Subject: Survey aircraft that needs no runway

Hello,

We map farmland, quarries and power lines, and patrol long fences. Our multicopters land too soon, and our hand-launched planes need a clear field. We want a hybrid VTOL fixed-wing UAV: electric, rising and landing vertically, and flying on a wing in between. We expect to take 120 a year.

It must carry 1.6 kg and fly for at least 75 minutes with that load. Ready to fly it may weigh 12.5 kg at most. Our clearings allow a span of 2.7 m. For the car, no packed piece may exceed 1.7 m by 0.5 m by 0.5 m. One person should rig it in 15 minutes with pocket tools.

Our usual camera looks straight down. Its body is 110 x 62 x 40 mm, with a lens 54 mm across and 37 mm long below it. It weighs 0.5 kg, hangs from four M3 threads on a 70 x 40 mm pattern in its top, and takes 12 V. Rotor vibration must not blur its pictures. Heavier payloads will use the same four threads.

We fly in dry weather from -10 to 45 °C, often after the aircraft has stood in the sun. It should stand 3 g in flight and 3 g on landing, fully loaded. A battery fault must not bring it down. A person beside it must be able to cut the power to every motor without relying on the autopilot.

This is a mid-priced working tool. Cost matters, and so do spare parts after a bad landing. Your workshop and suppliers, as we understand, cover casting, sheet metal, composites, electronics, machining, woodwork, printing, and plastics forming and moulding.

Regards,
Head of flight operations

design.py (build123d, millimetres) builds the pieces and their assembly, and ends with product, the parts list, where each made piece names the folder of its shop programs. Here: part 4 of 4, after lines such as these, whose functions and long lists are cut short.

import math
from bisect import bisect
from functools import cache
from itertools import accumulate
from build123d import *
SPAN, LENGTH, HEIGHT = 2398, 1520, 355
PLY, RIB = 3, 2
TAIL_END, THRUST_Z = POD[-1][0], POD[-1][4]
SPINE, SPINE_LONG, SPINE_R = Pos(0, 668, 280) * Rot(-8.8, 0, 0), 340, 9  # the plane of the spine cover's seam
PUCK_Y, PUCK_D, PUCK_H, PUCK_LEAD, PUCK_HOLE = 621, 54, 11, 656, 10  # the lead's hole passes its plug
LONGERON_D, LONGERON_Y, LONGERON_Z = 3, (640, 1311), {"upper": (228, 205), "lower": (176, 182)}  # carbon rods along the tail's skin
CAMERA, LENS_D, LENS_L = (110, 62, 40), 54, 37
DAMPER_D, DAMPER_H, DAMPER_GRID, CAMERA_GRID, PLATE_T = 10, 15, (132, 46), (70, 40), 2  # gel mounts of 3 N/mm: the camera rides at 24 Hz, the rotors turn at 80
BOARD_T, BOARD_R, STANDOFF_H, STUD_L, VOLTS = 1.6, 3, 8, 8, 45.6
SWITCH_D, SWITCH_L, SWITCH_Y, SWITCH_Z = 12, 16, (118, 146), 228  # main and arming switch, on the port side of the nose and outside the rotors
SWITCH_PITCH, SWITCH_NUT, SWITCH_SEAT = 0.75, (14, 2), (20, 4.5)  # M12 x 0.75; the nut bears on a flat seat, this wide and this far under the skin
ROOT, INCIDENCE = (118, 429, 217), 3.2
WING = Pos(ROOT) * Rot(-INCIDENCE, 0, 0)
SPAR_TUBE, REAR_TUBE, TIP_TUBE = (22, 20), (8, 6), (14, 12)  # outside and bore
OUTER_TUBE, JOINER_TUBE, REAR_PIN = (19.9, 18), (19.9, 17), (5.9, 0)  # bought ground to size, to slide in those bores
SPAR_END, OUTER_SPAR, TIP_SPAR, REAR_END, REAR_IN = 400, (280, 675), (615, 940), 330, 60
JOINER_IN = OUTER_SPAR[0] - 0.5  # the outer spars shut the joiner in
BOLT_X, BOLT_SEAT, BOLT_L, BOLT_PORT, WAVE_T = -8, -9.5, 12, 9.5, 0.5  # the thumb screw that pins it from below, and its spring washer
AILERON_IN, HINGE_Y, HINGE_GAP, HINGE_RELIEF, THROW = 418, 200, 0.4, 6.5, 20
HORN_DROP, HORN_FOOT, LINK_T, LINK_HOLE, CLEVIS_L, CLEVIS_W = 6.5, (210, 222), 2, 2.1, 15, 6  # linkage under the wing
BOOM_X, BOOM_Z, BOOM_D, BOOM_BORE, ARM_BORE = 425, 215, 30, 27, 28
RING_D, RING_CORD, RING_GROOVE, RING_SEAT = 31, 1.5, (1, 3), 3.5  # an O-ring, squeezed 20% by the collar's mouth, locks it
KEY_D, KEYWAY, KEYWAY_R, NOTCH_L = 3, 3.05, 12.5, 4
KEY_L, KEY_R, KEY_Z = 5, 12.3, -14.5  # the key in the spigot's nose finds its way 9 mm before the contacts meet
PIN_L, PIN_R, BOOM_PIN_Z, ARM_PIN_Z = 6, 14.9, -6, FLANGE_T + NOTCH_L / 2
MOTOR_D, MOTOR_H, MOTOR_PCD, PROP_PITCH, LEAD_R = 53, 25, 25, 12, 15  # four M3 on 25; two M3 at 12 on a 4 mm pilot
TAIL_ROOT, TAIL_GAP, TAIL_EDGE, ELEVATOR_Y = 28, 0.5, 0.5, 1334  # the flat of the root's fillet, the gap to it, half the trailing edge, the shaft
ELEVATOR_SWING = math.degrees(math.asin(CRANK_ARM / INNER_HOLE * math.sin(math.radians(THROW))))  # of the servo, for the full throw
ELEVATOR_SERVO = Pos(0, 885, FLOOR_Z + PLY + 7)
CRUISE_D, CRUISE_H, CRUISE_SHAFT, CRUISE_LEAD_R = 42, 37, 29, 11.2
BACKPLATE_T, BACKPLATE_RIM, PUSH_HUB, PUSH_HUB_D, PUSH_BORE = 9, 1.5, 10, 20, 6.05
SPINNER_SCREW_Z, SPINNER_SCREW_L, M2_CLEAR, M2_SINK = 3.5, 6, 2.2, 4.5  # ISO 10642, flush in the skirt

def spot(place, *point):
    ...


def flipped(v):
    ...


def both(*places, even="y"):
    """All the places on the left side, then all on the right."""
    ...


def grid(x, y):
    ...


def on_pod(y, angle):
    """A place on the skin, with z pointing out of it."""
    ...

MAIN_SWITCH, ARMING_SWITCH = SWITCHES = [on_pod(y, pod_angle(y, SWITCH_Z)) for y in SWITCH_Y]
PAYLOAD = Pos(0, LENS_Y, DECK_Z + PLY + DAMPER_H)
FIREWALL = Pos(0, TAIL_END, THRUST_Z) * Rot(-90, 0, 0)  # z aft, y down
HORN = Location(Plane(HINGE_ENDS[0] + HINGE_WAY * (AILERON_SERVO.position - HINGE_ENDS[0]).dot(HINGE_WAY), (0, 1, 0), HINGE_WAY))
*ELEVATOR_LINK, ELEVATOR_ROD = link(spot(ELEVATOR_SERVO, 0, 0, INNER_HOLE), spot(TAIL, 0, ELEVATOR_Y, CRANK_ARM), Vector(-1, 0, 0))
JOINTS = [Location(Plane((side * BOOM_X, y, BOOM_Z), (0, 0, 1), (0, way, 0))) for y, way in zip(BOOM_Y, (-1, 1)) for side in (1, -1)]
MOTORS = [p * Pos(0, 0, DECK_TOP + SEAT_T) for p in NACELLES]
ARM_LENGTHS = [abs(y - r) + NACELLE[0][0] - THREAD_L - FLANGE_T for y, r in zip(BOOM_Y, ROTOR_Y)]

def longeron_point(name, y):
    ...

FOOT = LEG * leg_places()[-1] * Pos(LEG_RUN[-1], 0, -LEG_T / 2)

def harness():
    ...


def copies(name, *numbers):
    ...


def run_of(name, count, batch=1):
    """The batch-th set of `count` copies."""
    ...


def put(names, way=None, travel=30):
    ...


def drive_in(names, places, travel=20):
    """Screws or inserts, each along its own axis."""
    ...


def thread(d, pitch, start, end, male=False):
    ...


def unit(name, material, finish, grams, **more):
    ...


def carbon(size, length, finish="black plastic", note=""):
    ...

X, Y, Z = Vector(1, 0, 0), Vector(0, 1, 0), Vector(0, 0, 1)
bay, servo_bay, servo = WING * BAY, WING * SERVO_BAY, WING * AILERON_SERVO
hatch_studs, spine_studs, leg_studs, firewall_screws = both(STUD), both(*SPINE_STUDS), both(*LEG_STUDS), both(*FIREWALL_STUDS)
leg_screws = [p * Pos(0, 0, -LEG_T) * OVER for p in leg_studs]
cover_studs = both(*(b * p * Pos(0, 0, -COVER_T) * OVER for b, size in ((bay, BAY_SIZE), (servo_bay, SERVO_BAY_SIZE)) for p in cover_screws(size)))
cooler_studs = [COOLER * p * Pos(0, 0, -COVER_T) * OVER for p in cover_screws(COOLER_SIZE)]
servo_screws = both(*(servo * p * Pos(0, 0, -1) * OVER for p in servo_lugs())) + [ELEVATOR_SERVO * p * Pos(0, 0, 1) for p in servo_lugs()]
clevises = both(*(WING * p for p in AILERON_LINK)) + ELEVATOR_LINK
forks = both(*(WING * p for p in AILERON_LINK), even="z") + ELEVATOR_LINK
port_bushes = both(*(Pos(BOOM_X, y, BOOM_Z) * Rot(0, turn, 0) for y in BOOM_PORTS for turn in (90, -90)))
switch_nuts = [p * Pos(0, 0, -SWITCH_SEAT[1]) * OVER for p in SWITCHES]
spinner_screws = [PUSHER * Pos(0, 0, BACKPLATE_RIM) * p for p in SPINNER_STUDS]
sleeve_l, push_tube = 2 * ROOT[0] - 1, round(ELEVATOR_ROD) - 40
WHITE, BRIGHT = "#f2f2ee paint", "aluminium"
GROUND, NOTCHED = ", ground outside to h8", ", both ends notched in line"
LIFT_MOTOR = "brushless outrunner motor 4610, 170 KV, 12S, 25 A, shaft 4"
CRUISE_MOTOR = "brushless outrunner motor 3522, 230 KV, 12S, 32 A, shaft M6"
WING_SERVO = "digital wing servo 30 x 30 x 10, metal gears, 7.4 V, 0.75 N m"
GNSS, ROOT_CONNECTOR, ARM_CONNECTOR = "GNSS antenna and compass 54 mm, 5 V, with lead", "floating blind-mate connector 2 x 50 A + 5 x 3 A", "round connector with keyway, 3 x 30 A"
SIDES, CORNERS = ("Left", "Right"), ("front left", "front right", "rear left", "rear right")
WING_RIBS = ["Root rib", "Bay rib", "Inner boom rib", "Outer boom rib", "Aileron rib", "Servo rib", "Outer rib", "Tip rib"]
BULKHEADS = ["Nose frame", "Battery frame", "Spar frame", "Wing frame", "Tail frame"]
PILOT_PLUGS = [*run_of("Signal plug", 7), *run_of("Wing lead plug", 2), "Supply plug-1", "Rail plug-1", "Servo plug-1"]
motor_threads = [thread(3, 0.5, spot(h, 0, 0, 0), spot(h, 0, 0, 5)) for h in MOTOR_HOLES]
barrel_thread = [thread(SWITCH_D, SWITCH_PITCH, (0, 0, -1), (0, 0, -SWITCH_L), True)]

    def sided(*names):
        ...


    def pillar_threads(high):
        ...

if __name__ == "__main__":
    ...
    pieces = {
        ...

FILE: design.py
        **{n: {"bought": size} for size, names in {
            "ISO7380 M2.5x8": ["Tailplane screw"], "ISO7380 M3x6": ["Spine screw", "Payload screw", "Board screw", "Firewall screw"],
            "ISO7380 M3x12": ["Propeller screw", "Junction screw"], "ISO7380 M4x8": ["Hatch stud"], "ISO7380 M4x20": ["Leg screw"], "ISO4762 M2x8": ["Clevis screw"],
            "ISO4762 M3x12": ["Crank screw"], "DIN137 M4": ["Wave washer"], f"ORING {RING_D}x{RING_CORD}": ["Collar ring"],
            "ISO4762 M3x8": ["Cruise motor screw"], "ISO4762 M3x10": ["Lift motor screw"], f"ISO10642 M2x{SPINNER_SCREW_L}": ["Spinner screw"], "TAPPING 2.2x6.5": ["Cover screw", "Cooler screw", "Servo screw"],
            "ISO4032 M2": ["Lock nut", "Clevis nut"], "ISO10511 M3": ["Deck nut", "Junction nut"], "ISO7040 M6": ["Propeller nut"], "ISO7089 M6": ["Propeller washer"],
            "INSERT M3x4": ["M3 insert"], "INSERT M4x6": ["M4 insert"], f"ISO2338 {KEY_D}x{KEY_L}": ["Boom key"], f"ISO2338 {KEY_D}x{PIN_L}": ["Boom dowel"],
            "ROD M2x30": ["Aileron rod"], "ROD M2x20": ["Pushrod stud"]}.items() for n in names},
        "Wing bolt": unit(f"knurled thumb screw M4 x {BOLT_L}, with collar, head 16 x 9.5", "stainless steel", "stainless steel", 9, threads=[thread(4, 0.7, (0, 0, 0), (0, 0, -BOLT_L), True)]),
        "Leg insert": unit("flanged, knurled heat-set insert M4 x 6 for a 5 mm hole, flange 9 x 1", "brass", "brass", 0.8, threads=[thread(4, 0.7, (0, 0, 1), (0, 0, -6))]),
        "Limiter": unit("headed compression limiter 5 x 3.4 x 3, head 8 x 1", "brass", "brass", 0.6),
        "Damper": unit("silicone gel mount 10 x 15, 3 N/mm, stud M3 x 8 and tapped hole", "silicone on steel", "black rubber", 2.5, threads=pillar_threads(DAMPER_H)),
        "Standoff": unit("hexagon standoff M3 x 8, male and female, stud 8", "brass", "brass", 1.7, threads=pillar_threads(STANDOFF_H)),
        "Board spacer": unit("nylon spacer 6 x 3.2 x 3", "PA6", "white plastic", 0.1),
        "Port bush": unit("nylon cable bush 12 x 10.5 x 3.5", "PA6", "black plastic", 0.1), "Firewall bush": unit("nylon cable bush 9 x 7.8 x 3", "PA6", "black plastic", 0.1),
        "Antenna grommet": unit("split cable bush for a 10 mm hole and a 3 mm lead", "PA6", "black plastic", 0.3),
        "Clevis": unit("aluminium clevis M2", "aluminium", "red anodised", 0.7, threads=[thread(2, 0.4, (0, CLEVIS_L, 0), (0, CLEVIS_L - 6.5, 0)), thread(2, 0.4, (-1.1, 0, 0), (-3, 0, 0))]),
        "Main sleeve": carbon(SPAR_TUBE, sleeve_l), "Rear sleeve": carbon(REAR_TUBE, sleeve_l),
        "Wing joiner": carbon(JOINER_TUBE, 2 * (ROOT[0] + JOINER_IN), note=GROUND), "Incidence pin": carbon(REAR_PIN, 2 * (ROOT[0] + REAR_IN), note=GROUND),
        "Main spar": carbon(SPAR_TUBE, SPAR_END), "Outer spar": carbon(OUTER_TUBE, OUTER_SPAR[1] - OUTER_SPAR[0], note=GROUND),
        "Tip spar": carbon(TIP_TUBE, TIP_SPAR[1] - TIP_SPAR[0]), "Rear spar": carbon(REAR_TUBE, REAR_END),
        "Front arm": carbon((BOOM_D, ARM_BORE), ARM_LENGTHS[0], WHITE, NOTCHED), "Rear arm": carbon((BOOM_D, ARM_BORE), ARM_LENGTHS[1], WHITE, NOTCHED),
        **{f"{name.title()} longeron": carbon((LONGERON_D, 0), (longeron_point(name, LONGERON_Y[1]) - longeron_point(name, LONGERON_Y[0])).length) for name in LONGERON_Z},
        "Pushrod": carbon((4, 2), push_tube),
        "Lift motor base": unit(LIFT_MOTOR, "aluminium 7075", BRIGHT, 22, threads=motor_threads),
        "Lift motor stator": unit(LIFT_MOTOR, "copper on silicon steel", "copper", 85),
        "Lift motor bearing": unit(LIFT_MOTOR, "bearing steel", "stainless steel", 1),
        "Lift motor bell": unit(LIFT_MOTOR, "aluminium and steel", BRIGHT, 21, threads=[thread(3, 0.5, (x, 0, MOTOR_H), (x, 0, MOTOR_H - 5)) for x in (PROP_PITCH / 2, -PROP_PITCH / 2)]),
        "Lift motor magnets": unit(LIFT_MOTOR, "steel and neodymium", "blackened steel", 31),
        "Cruise motor base": unit(CRUISE_MOTOR, "aluminium 7075", "black anodised", 24, threads=motor_threads),
        "Cruise motor stator": unit(CRUISE_MOTOR, "copper on silicon steel", "copper", 105),
        "Cruise motor bearing": unit(CRUISE_MOTOR, "bearing steel", "stainless steel", 2.7),
        "Cruise motor bell": unit(CRUISE_MOTOR, "steel and neodymium", "stainless steel", 60),
        "Cruise motor cap": unit(CRUISE_MOTOR, "aluminium and steel", "black anodised", 27, threads=[
            thread(6, 1, (0, 0, CRUISE_H + CRUISE_SHAFT), (0, 0, CRUISE_H + BACKPLATE_T + PUSH_HUB - 2), True)]),
        "CCW propeller": unit("carbon propeller 18 x 6.1, anticlockwise", "carbon fibre", "#3c4046 plastic", 31),
        "CW propeller": unit("carbon propeller 18 x 6.1, clockwise", "carbon fibre", "#3c4046 plastic", 31),
        "Pusher propeller": unit("carbon propeller 15 x 10", "carbon fibre", "black plastic", 30),
        "Servo case": unit(WING_SERVO, "aluminium", BRIGHT, 21), "Servo arm": unit(WING_SERVO, "aluminium", "red anodised", 2),
        "Lift controller": unit("brushless speed controller 12S, 40 A", "aluminium and FR4", "black anodised", 26),
        "Cruise controller": unit("brushless speed controller 12S, 60 A", "aluminium and FR4", "black anodised", 55),
        "Battery pack": unit("lithium battery pack 12S, 45.6 V, 8.5 Ah, 85 A peak, with switched protection board and thermistor", "lithium cells", "#2a4f8f plastic", 1550),
        "Battery strap": unit("hook-and-loop battery strap 20 x 500", "fabric", "black fabric", 7, flexible=True),
        "Camera": unit("mapping camera 42 MP, 35 mm lens, 12 V 5 W", "magnesium and glass", "black plastic", 500,
                       threads=[thread(3, 0.5, spot(p, 0, 0, 0), spot(p, 0, 0, -5.5)) for p in grid(*CAMERA_GRID)]),
        "Autopilot": unit("autopilot with inertial sensors, barometer and buzzer, 5 V 3 W", "ABS and FR4", "dark grey plastic", 40),
        "Telemetry radio": unit("telemetry radio 900 MHz, 5 V 1 W, with aerial", "ABS and FR4", "black plastic", 24),
        "Receiver": unit("radio control receiver 2.4 GHz, 5 V", "ABS and FR4", "black plastic", 6),
        "Airspeed sensor": unit("differential pressure sensor, 5 V", "ABS and FR4", "black plastic", 5),
        "Main switch": unit("panel push button 12 mm, latching, two poles, 2 A, with leads", "ABS", "red plastic", 5, threads=barrel_thread),
        "Arming switch": unit("lit safety push button 12 mm for autopilots, 3.3 V, with lead", "ABS", "black plastic", 4, threads=barrel_thread),
        "Switch nut": unit("thin panel nut M12x0.75, hexagon 14, 2 thick, brass", "brass", "brass", 1, threads=[thread(SWITCH_D, SWITCH_PITCH, (0, 0, 0), (0, 0, SWITCH_NUT[1]))]),
        "Tail bush": unit("plain bush 8 x 10 x 10, dry-running plastic", "PA6", "dark grey plastic", 0.4),
        "Pitot tube": unit("pitot tube 4 x 55 with hose", "aluminium", "black anodised", 2),
        "Antenna": unit(GNSS, "ASA and ceramic", "white plastic", 30), "Antenna boot": unit(GNSS, "PVC", "black plastic", 1),
        "Pack socket": unit("XT90 board connector, 90 A", "PA6 and brass", "yellow plastic", 7), "Pack plug": unit("XT90-S anti-spark plug, 90 A", "PA6 and brass", "yellow plastic", 8),
        "Load socket": unit("XT60 board connector, 60 A", "PA6 and brass", "yellow plastic", 3.5), "Load plug": unit("XT60 plug, 60 A", "PA6 and brass", "yellow plastic", 3.5),
        "Signal plug": unit("JST GH plug, 1 A", "PA6", "white plastic", 0.2), "Rail plug": unit("JST VH plug, 2 ways, 10 A", "PA6", "white plastic", 0.8),
        "Supply plug": unit("JST XH plug, 4 ways, 3 A", "PA6", "white plastic", 0.4), "Wing lead plug": unit("JST XH plug, 5 ways, 3 A", "PA6", "white plastic", 0.5),
        "Servo plug": unit("JR servo plug, 3 A", "PA6", "black plastic", 0.4),
        "Wing plug": unit(ROOT_CONNECTOR + ", plug", "PBT and brass", "black plastic", 10), "Wing socket": unit(ROOT_CONNECTOR + ", socket", "PBT and brass", "black plastic", 10),
        "Phase plug": unit(ARM_CONNECTOR + ", plug", "PA6 and brass", "yellow plastic", 5), "Phase socket": unit(ARM_CONNECTOR + ", socket", "PA6 and brass", "yellow plastic", 7),
    }

    def join(how, one, *others):
        """A name without a number is its first copy."""
        full = [n if n[-1].isdigit() and "-" in n else n + "-1" for n in (one, *others)]
        return [[full[0], n, how] for n in full[1:]]

    bodies = {"airframe": []}
    joints, loops, drives = [], [], []

    # Screws in metal threads without a locking nut or washer go in with medium thread locker, which no join lists
    joins = [
        # Skins are bonded with an elastic adhesive, as they grow more with heat than what they are bonded to
        *join("glue", "Left shell", "Right shell"),
        *(j for n, shell in enumerate(sided("shell"), 1) for j in join(
            "glue", shell, *BULKHEADS, "Avionics tray", "Front coaming", "Rear coaming", "Spine coaming", "Front strip", "Middle strip", "Rear strip", "Cone liner", "Gear beam", "Tail block",
            "Tail ring", f"Upper longeron-{n}", f"Lower longeron-{n}", "Upper fin", "Ventral fin", "Pitot mast", "Antenna pad", "Antenna grommet", shell.replace("shell", "shoulder"))),
        *join("glue", "Left shell", "Switch seat"), *join("glue", "Cone liner", "Ventral fin"),
        *join("glue", "Battery floor", "Nose frame", "Battery frame", "Gear beam", "Pack stop"),
        *join("glue", "Mid deck", "Battery frame", "Spar frame", "Wing frame"),
        *(j for cheek in run_of("Spar cheek", 2) for j in join("glue", cheek, "Battery frame", "Spar frame", "Wing frame", "Mid deck", "Main sleeve", "Rear sleeve")),
        *join("glue", "Avionics tray", "Wing frame", "Tail frame", "Servo cradle"), *join("glue", "Front hatch", "Hatch tongue"), *join("glue", "Pitot tube", "Pitot mast"),
        # These units sit on double-sided tape and peel off to be changed
        *join("glue", "Avionics tray", "Autopilot pad", "Telemetry radio", "Receiver"), *join("glue", "Cooler cover", "Cruise controller"),
        *join("glue", "Nose frame", "Airspeed sensor"), *join("glue", "Autopilot", "Autopilot pad"), *join("glue", "Antenna", "Antenna pad"),
        # Sleeves and spars are bonded with joiner and pin in them, and the tail's bushes with the shaft in them, which lines them up
        *join("glue", "Main sleeve", *sided("shoulder")), *join("glue", "Rear sleeve", *sided("shoulder"), "Incidence pin"),
        *join("glue", "Tail block", *run_of("Tail bush", 2)), *join("glue", "Firewall", "Firewall bush"),
        # The inserts are melted in and hold by their knurls
        *join("press", "Spine coaming", *run_of("M3 insert", 6)), *join("press", "Rear coaming", *run_of("M4 insert", 2)),
        *join("press", "Gear beam", *run_of("Leg insert", 4)),
        *join("solder", "Power board", *run_of("Pack socket", 2), *run_of("Load socket", 3)),
        # Plugs hold by their sprung contacts or latches and come apart by hand
        *([f"{kind} plug-{n}", f"{kind} socket-{n}", "press"] for kind, count in (("Pack", 2), ("Load", 3)) for n in range(1, count + 1)),
        *join("press", "Autopilot", *PILOT_PLUGS), *join("press", "Camera", "Signal plug-8"),
        *join("press", "Battery pack-1", "Signal plug-9"), *join("press", "Battery pack-2", "Signal plug-10"),
        *(j for strap in run_of("Battery strap", 2) for j in join("tie", strap, *run_of("Battery pack", 2))),
        *join("glue", "Pushrod", *run_of("Pushrod stud", 2))]

    def linkage(name, surface, n, servo_place, links, axis, throw, moving, rod):
        """A servo, its pushrod and the surface that it works."""
        bodies[name] = moving
        bodies[name + " servo"] = [f"Servo arm-{n}"]
        bodies[name + " rod"] = [*run_of("Clevis", 2, n), *run_of("Clevis screw", 2, n), *run_of("Clevis nut", 2, n), *run_of("Lock nut", 2, n), *rod]
        joints.extend([{"name": name, "type": "hinge", "on": "airframe", "moves": name, "axis": list(axis), "range": [-THROW, THROW], **surface},
                       {"name": name + " servo", "type": "hinge", "on": "airframe", "moves": name + " servo", "at": list(servo_place.position), "axis": list(axis), "range": [-throw, throw]},
                       {"name": name + " rod", "type": "hinge", "on": name + " servo", "moves": name + " rod", "at": list(links[0].position), "axis": list(axis)}])
        loops.append({"between": [name + " rod", name], "at": list(links[1].position), "axis": list(axis)})
        drives.append({"joint": name + " servo", "by": [f"Servo case-{n}", f"Servo arm-{n}"], "rated": 0.3, "peak": 0.75, "speed": 400})

    groups = []
    wing_up = Plane(WING).z_dir
    for n, side, hand in zip((1, 2), SIDES, (lambda v: v, flipped)):
        upper, inner, outer, tip, top, bottom, frame = (f"{side} {part}-1" for part in ("upper skin", "inner skin", "outer skin", "tip", "aileron top", "aileron bottom", "servo frame"))
        ribs = [f"{name}-{n}" for name in WING_RIBS]
        noses, blends = ([f"{side} {part}-1" for part in parts] for parts in (("inner nose", "middle nose", "outer nose"), ("cuff", "boom cap")))
        out, down, hinge_way = hand(X), -hand(Plane(bay).z_dir), hand(Plane(servo).x_dir)
        # The skins are fast to the spars at root and boom. The ribs outboard of the boom and the tip only slide on the spar, so the skins can grow along it
        joins += [
            *join("glue", upper, inner, outer, tip, *ribs, *noses, *blends, f"Rear web-{n}", f"Hinge tape-{n}"),
            *join("glue", inner, *ribs[:3], noses[0], f"Bay frame-{n}"), *join("glue", outer, *ribs[3:], *noses[1:], tip, frame, f"Rear web-{n}"),
            *join("glue", noses[0], *ribs[1:3]), *join("glue", noses[1], *ribs[3:7]), *join("glue", noses[2], *ribs[6:]), *join("glue", f"Rear web-{n}", *ribs[5:]),
            *join("glue", f"Main spar-{n}", *ribs[:4], f"Boom centre-{n}", f"Outer spar-{n}"), *join("glue", f"Spar bush-{n}", f"Outer spar-{n}", f"Tip spar-{n}"),
            *join("glue", f"Rear spar-{n}", *ribs[:4], f"Boom centre-{n}"), *join("glue", f"Boom centre-{n}", *ribs[2:4], *blends, f"Boom doubler-{n}"),
            *join("glue", ribs[0], f"Wing plug-{n}", f"Wing tongue-{n}"), *join("glue", f"{side} shoulder", f"Wing socket-{n}"),
            *join("glue", top, bottom, f"Aileron web-{n}", f"Horn-{n}", f"Hinge tape-{n}"), *join("glue", bottom, f"Aileron web-{n}", f"Horn-{n}"),
            *join("glue", f"Bay cover-{n}", *run_of("Lift controller", 2, n)),  # heat-conducting tape
            *join("glue", f"Boom centre-{n}", *run_of("Port bush", 4, n)),
            *join("glue", f"Leg-{n}", f"Leg shoe-{n}")]
        linkage(f"{side.lower()} aileron", {"at": list(hand(spot(WING * HORN, 0, 0, 0))), "flexes": f"Hinge tape-{n}"}, n, both(servo)[n - 1], clevises[2 * n - 2:2 * n],
                hinge_way, 32, [top, bottom, f"Aileron web-{n}", f"Horn-{n}"], [f"Aileron rod-{n}"])
        groups += [
            {"group": f"aileron {n}", "steps": [put(bottom), put(f"Aileron web-{n}", wing_up), put(f"Horn-{n}", -wing_up), put(top, wing_up), put(f"Hinge tape-{n}", -wing_up - Y, 15)]},
            {"group": f"aileron rod {n}", "steps": [put(f"Aileron rod-{n}"), *(put(f"{c}-{k}", -Plane(forks[k - 1]).y_dir, 12) for c in ("Lock nut", "Clevis") for k in (2 * n - 1, 2 * n))]},
            {"group": f"bay {n}", "steps": [put(f"Bay cover-{n}"), put(run_of("Junction screw", 2, n), down), put(run_of("Board spacer", 2, n), -down), put(f"Junction board-{n}", -down),
                                           put(run_of("Junction nut", 2, n), -down), *(put(c, -down) for c in run_of("Lift controller", 2, n))]},
            {"group": f"wing {n}", "steps": [
                put(f"Main spar-{n}"), put(f"Boom centre-{n}", out, 130), put(f"Boom doubler-{n}", Z), *drive_in(run_of("Port bush", 4, n), port_bushes[4 * n - 4:]),
                put(f"Rear spar-{n}", -out, 60), put(ribs[2], -out, 310), put(ribs[1], -out, 130), put(ribs[0], -out),
                put(f"Wing tongue-{n}", out, 20), put(f"Wing plug-{n}", -out), put(ribs[3], out, 100), put(f"Outer spar-{n}", out, 130),
                *(put(r, out, 290) for r in ribs[4:7]), put(f"Spar bush-{n}", out, 70), put(f"Tip spar-{n}", out, 70), put(ribs[7], out, 150),
                *(put(c, -Plane(WING).y_dir) for c in noses), put(tip, out), put(inner, -wing_up, 50), put(outer, -wing_up, 50),
                *(put(c, wing_up, 50) for c in (f"Bay frame-{n}", frame, f"Rear web-{n}")),
                put(f"@aileron {n}", Plane(WING).y_dir, 70), put(upper, wing_up, 50), put(blends[0], -Y, 70), put(blends[1], Y, 130),
                *(step for k in (n, n + 2) for way in [Plane(JOINTS[k - 1]).z_dir]
                  for step in (put(f"Boom socket-{k}", way, 40), put(f"Boom dowel-{2 * k - 1}", -Z), put(f"Phase socket-{k}", way, 50),
                               {"put": [f"Collar ring-{k}"], "in_place": "opened"})),
                put([f"Servo case-{n}", f"Servo arm-{n}"], down), *drive_in(run_of("Servo screw", 2, n), servo_screws[2 * n - 2:]),
                put(f"Servo cover-{n}", down), put(f"@bay {n}", down), *drive_in(run_of("Cover screw", 8, n), cover_studs[8 * n - 8:]),
                put(f"@aileron rod {n}", down), put(run_of("Clevis screw", 2, n), hinge_way, 10), put(run_of("Clevis nut", 2, n), -hinge_way, 10)]},
            {"group": f"wing bolt {n}", "steps": [put(f"Wing bolt-{n}"), put(f"Wave washer-{n}", wing_up)]},
            {"group": f"leg {n}", "steps": [put(f"Leg-{n}"), put(f"Leg shoe-{n}", hand(Plane(FOOT).x_dir))]}]

    linkage("elevator", {"at": [0, ELEVATOR_Y, THRUST_Z]}, 3, ELEVATOR_SERVO, ELEVATOR_LINK, X, math.ceil(ELEVATOR_SWING),
            ["Left tailplane-1", "Right tailplane-1", *run_of("Tailplane screw", 2), "Elevator shaft-1", "Elevator crank-1", "Crank screw-1"], ["Pushrod-1", *run_of("Pushrod stud", 2)])

    for n, corner, blades in zip((1, 2, 3, 4), CORNERS, ("CW propeller-1", "CCW propeller-1", "CCW propeller-2", "CW propeller-2")):
        name, arm, out = corner + " rotor", f"{corner.split()[0].title()} arm-{2 - n % 2}", Plane(JOINTS[n - 1]).z_dir
        turning = [f"Lift motor bell-{n}", f"Lift motor magnets-{n}"]
        bodies[name] = [*turning, blades, f"Propeller plate-{n}", *run_of("Propeller screw", 2, n)]
        joints.append({"name": name, "type": "hinge", "on": "airframe", "moves": name, "at": list(MOTORS[n - 1].position), "axis": [0, 0, 1]})
        drives.append({"joint": name, "by": [f"Lift motor stator-{n}", turning[0]], "rated": 0.65, "peak": 1.3, "speed": 39000})
        joins += [*join("glue", f"Boom socket-{n}", f"Boom centre-{2 - n % 2}", f"Phase socket-{n}"), *join("press", f"Boom socket-{n}", f"Boom dowel-{2 * n - 1}"),
                  *join("glue", f"Arm spigot-{n}", arm, f"Phase plug-{n}"), *join("press", f"Arm spigot-{n}", f"Boom key-{n}", f"Boom dowel-{2 * n}"),
                  *join("glue", f"Motor pod-{n}", arm, f"Motor seat-{n}", *run_of("Limiter", 4, n))]
        groups.append({"group": f"arm {n}", "steps": [
            put(f"Arm spigot-{n}"), put(f"Boom key-{n}", Z), put(f"Boom dowel-{2 * n}", -Z), put(f"Phase plug-{n}", -out), put(arm, out, 40), put(f"Collar-{n}", out, 280),
            put(f"Motor pod-{n}", out, 40), put(run_of("Limiter", 4, n), -Z, 45), put(f"Motor seat-{n}", Z),
            put([f"Lift motor base-{n}", f"Lift motor stator-{n}", *run_of("Lift motor bearing", 2, n), *turning], Z), put(run_of("Lift motor screw", 4, n), -Z, 45),
            put(blades, Z), put(f"Propeller plate-{n}", Z), put(run_of("Propeller screw", 2, n), Z)]})

    bodies["pusher"] = [n + "-1" for n in ("Cruise motor cap", "Cruise motor bell", "Backplate", "Pusher propeller", "Propeller washer", "Propeller nut", "Spinner")] + run_of("Spinner screw", 2)
    joints.append({"name": "pusher", "type": "hinge", "on": "airframe", "moves": "pusher", "at": list(FIREWALL.position), "axis": [0, -1, 0]})
    drives.append({"joint": "pusher", "by": ["Cruise motor stator-1", "Cruise motor cap-1"], "rated": 0.6, "peak": 1.3, "speed": 51000})

    rod_way = Plane(ELEVATOR_LINK[0]).y_dir
    # The wires are drawn through wings, arms and tail cone before these are closed; the order has no steps for them
    order = [
        *groups,
        {"group": "pushrod", "steps": [put("Pushrod-1"), *(put(c, way) for k, way in ((1, -rod_way), (2, rod_way)) for c in (f"Pushrod stud-{k}", f"Lock nut-{4 + k}"))]},
        {"group": "gear beam", "steps": [put("Gear beam-1"), *drive_in(run_of("Leg insert", 4), leg_studs)]},
        {"group": "frame", "steps": [
            put("Battery floor-1"), put("Pack stop-1", Z), put("Nose frame-1", -Y), put("Battery frame-1", Y), put("@gear beam", -Z), put("Mid deck-1", Y),
            put(run_of("Damper", 4) + run_of("Standoff", 4), Z), put(run_of("Deck nut", 8), -Z, 15), put(run_of("Spar cheek", 2), Y), put("Spar frame-1", -Z, 50),
            put("Wing frame-1", Y), put("Avionics tray-1", Y), put("Tail frame-1", Y), put(["Front strip-1", "Middle strip-1"], -Z),
            put("Servo cradle-1", Z), put(["Servo case-3", "Servo arm-3"], Z), put(run_of("Servo screw", 2, 3), Z),
            put("Clevis-5", rod_way), put("Clevis screw-5", -X), put("Clevis nut-5", X, 10)]},
        {"group": "right side", "steps": [put("Right shell-1"), put("Right shoulder-1", X, 130), put(["Upper longeron-2", "Lower longeron-2"], X, 100)]},
        {"group": "cooler", "steps": [put("Cooler cover-1"), put("Cruise controller-1", Z)]},
        {"group": "power board", "steps": [put("Power board-1"), put(run_of("Pack socket", 2) + run_of("Load socket", 3), Z)]},
        {"group": "payload", "steps": [put("Camera-1"), put("Payload plate-1", Z), put(run_of("Payload screw", 4), Z)]},
        {"group": "cruise drive", "steps": [
            put("Firewall-1"), put("Firewall bush-1", Y), put(["Cruise motor base-1", "Cruise motor stator-1", *run_of("Cruise motor bearing", 2), *bodies["pusher"][:2]], Y),
            put(run_of("Cruise motor screw", 4), -Y), *(put(c, Y, 45) for c in bodies["pusher"][2:-2]), *drive_in(run_of("Spinner screw", 2), spinner_screws)]},
        {"group": "hatch", "steps": [put("Front hatch-1"), put("Hatch tongue-1", -Z)]},
        # All the inside is built into the open left shell
        put("Left shell-1"), put(["Left shoulder-1", "Switch seat-1"], -X, 130),
        put(["Upper longeron-1", "Lower longeron-1"], -X, 100), *(put(c, -X, 100) for c in ("Rear strip-1", "Cone liner-1", "Tail block-1", "Tail ring-1")),
        put("@frame", -X, 220), put("@pushrod", rod_way, 560), put("Clevis-6", rod_way, 130), put("Elevator crank-1", Y, 120), put("Elevator shaft-1", -X, 130),
        put("Crank screw-1", Y, 110), put("Clevis screw-6", -X), {"put": ["Clevis nut-6"], "path": [[4, 0, 0], [0, 8, 0], [-40, 0, 0]]},
        put("Front coaming-1", -X, 200), put("Rear coaming-1", -X, 200), put("Spine coaming-1", -X, 160), put("@right side", -X, 220),
        *drive_in(run_of("M3 insert", 6) + run_of("M4 insert", 2), spine_studs + hatch_studs),
        put(["Main sleeve-1", "Rear sleeve-1"], X, 250), put("Wing socket-1", X), put("Wing socket-2", -X),
        put("Tail bush-1", X, 80), put("Tail bush-2", -X, 80), put("Upper fin-1", Z), put("Ventral fin-1", -Z), put("Pitot mast-1", Z), put("Pitot tube-1", -Y),
        put("Antenna pad-1", Z), put("Antenna grommet-1", Plane(on_pod(PUCK_LEAD, 90)).z_dir), put(["Antenna-1", "Antenna boot-1"], Z),
        *drive_in(["Main switch-1", "Arming switch-1"], SWITCHES),
        *({"put": [c], "path": [list(Plane(p).z_dir * SWITCH_L), [-20, 0, 0], [0, 150 - p.position.Y, 0], [0, 0, 110]]} for c, p in zip(run_of("Switch nut", 2), switch_nuts)),
        put("Leg saddle-1", -Z), put("@leg 1", -Z), put("@leg 2", -Z), *drive_in(run_of("Leg screw", 4), leg_screws),
        put("@power board", Z, 130), put(run_of("Board screw", 4), Z, 120), put(run_of("Load plug", 3), Z, 100),
        {"put": ["Airspeed sensor-1"], "path": [[0, -2, 0], [0, 0, 110]]}, put(["Telemetry radio-1", "Receiver-1"], Z, 120),
        *({"put": [c], "path": [[0, 0, 25], [0, 15, 0], [0, 0, 120]]} for c in ("Autopilot pad-1", "Autopilot-1")), put(PILOT_PLUGS, Z, 100),
        put("@cooler", -Z), *drive_in(run_of("Cooler screw", 4), cooler_studs),
        put("Spine cover-1", Plane(SPINE).z_dir, 60), *drive_in(run_of("Spine screw", 6), spine_studs),
        put("@cruise drive", Y), *drive_in(run_of("Firewall screw", 4), firewall_screws),
        put("Left tailplane-1", X, 70), put("Right tailplane-1", -X, 70), put(run_of("Tailplane screw", 2), Z),
        put("Wing joiner-1", X, 520), put("Incidence pin-1", X, 310), put("@wing 1", X, 290), put("@wing 2", -X, 290),
        put("@wing bolt 1", -wing_up), put("@wing bolt 2", -wing_up),
        *(put(f"@arm {n}", Plane(JOINTS[n - 1]).z_dir, 40) for n in (1, 2, 3, 4)),
        put("@payload", Z, 190), put(run_of("Payload screw", 4, 2), Z, 110), put("Signal plug-8", Z, 110),
        *({"put": [pack], "path": [[0, 0, PLY + 1], [0, 50, 0], [0, 0, 160]]} for pack in run_of("Battery pack", 2)),
        {"put": run_of("Battery strap", 2), "in_place": "threaded"}, put(run_of("Pack plug", 2) + copies("Signal plug", 9, 10), Z, 100),
        {"put": ["@hatch"], "turn": {"at": [0, 130, 280], "axis": [1, 0, 0], "angle": 1.2}, "path": [[0, 14, 7], [0, 0, 90]]}, *drive_in(run_of("Hatch stud", 2), hatch_studs)]

    def rotors(turns):
        return {f"{corner} rotor": way * 360 * turns for corner, way in zip(CORNERS, (-1, 1, 1, -1))}

    product = {
        "name": "Hybrid VTOL fixed-wing UAV",
        "yearly": 120,
        "pieces": pieces, "bodies": bodies, "joins": joins, "joints": joints, "loops": loops, "drives": drives, "order": order,
        "tools": [{"on": "Payload plate-1", "at": list(spot(PAYLOAD, 0, 0, -CAMERA[2])), "payload_kg": 1.6}],
        "balances": True,  # it flies; on the ground it stands on its legs and the ventral fin without power
        # Main rail: two 12S packs side by side on the power board, 45.6 V, 775 Wh; 32 A in hover, 122 A with all five motors at their peak.
        #   That is 61 A for each 85 A pack and its 90 A plug. Their protection boards trip on a short; if one opens, the other pack flies the aircraft home.
        #   The packs take the braking current, which keeps the rail under 53 V; the boards' diodes only cut the ringing of the leads.
        #   Each wing, 46 A peak: XT60, 14 AWG pair, root connector, junction board, two 40 A controllers; three 16 AWG phases through boom and arm plug to each motor (23 A peak).
        #   Pusher, 30 A peak: XT60, 14 AWG pair, 60 A controller, three phases along the tail cone. The motors have no encoder and no brake; the controllers brake them.
        # Each of the three converters on the power board has a 2 A fuse.
        # 5 V, 3 A over JST XH: autopilot, and through its sockets antenna, airspeed sensor, radio and receiver. The same lead brings the shunt's signal.
        # 7.4 V, 5 A over JST VH and 18 AWG: the autopilot's servo rail; 1.5 A peak to each servo, over a servo plug to the elevator and JST XH to each wing, with both throttles.
        # 12 V, 2 A over JST XH: the camera, which draws 0.5 A and which the autopilot triggers.
        # Stop: the main switch on the nose opens the protection boards of both packs, which takes the supply off all five drives without the autopilot.
        #   The arming switch beside it and the radio's cut command block the throttles.
        "cables": harness(),
        "show": [{"move": {"left aileron servo": 30, "right aileron servo": 30, "elevator servo": 32}, "seconds": 0.6},
                 {"move": {"left aileron servo": -30, "right aileron servo": -30, "elevator servo": -32}, "seconds": 0.8},
                 {"move": {"left aileron servo": 0, "right aileron servo": 0, "elevator servo": 0, **rotors(1)}, "seconds": 0.8},
                 {"move": rotors(5), "seconds": 1.4, "steady": True},
                 {"move": {**rotors(8), "pusher": 1080}, "seconds": 1.2, "steady": True},
                 {"move": {"pusher": 2880, "left aileron servo": 16, "right aileron servo": 16, "elevator servo": 14}, "seconds": 1.4, "steady": True}],
        # 10 kg at take-off, less 1.6 kg of payload, plus the 0.5 kg camera drawn here.
        "spec": {"size": [SPAN, LENGTH, HEIGHT], "grams": 8900, "volts": VOLTS, "watts": 1400,
                 "loads": [{"on": f"{spar}-{n}", "newtons": lift, "way": [0, 0, 1]} for n in (1, 2) for spar, lift in (("Outer spar", 140), ("Tip spar", 45))]  # lift at 3.8 g
                 + [{"on": plane + "-1", "newtons": 16, "way": [0, 0, -1]} for plane in sided("tailplane")]
                 + [{"on": seat, "newtons": 45, "way": [0, 0, 1]} for seat in run_of("Motor seat", 4)]  # full thrust
                 + [{"on": "Firewall-1", "newtons": 45, "way": [0, -1, 0]}]},
    }
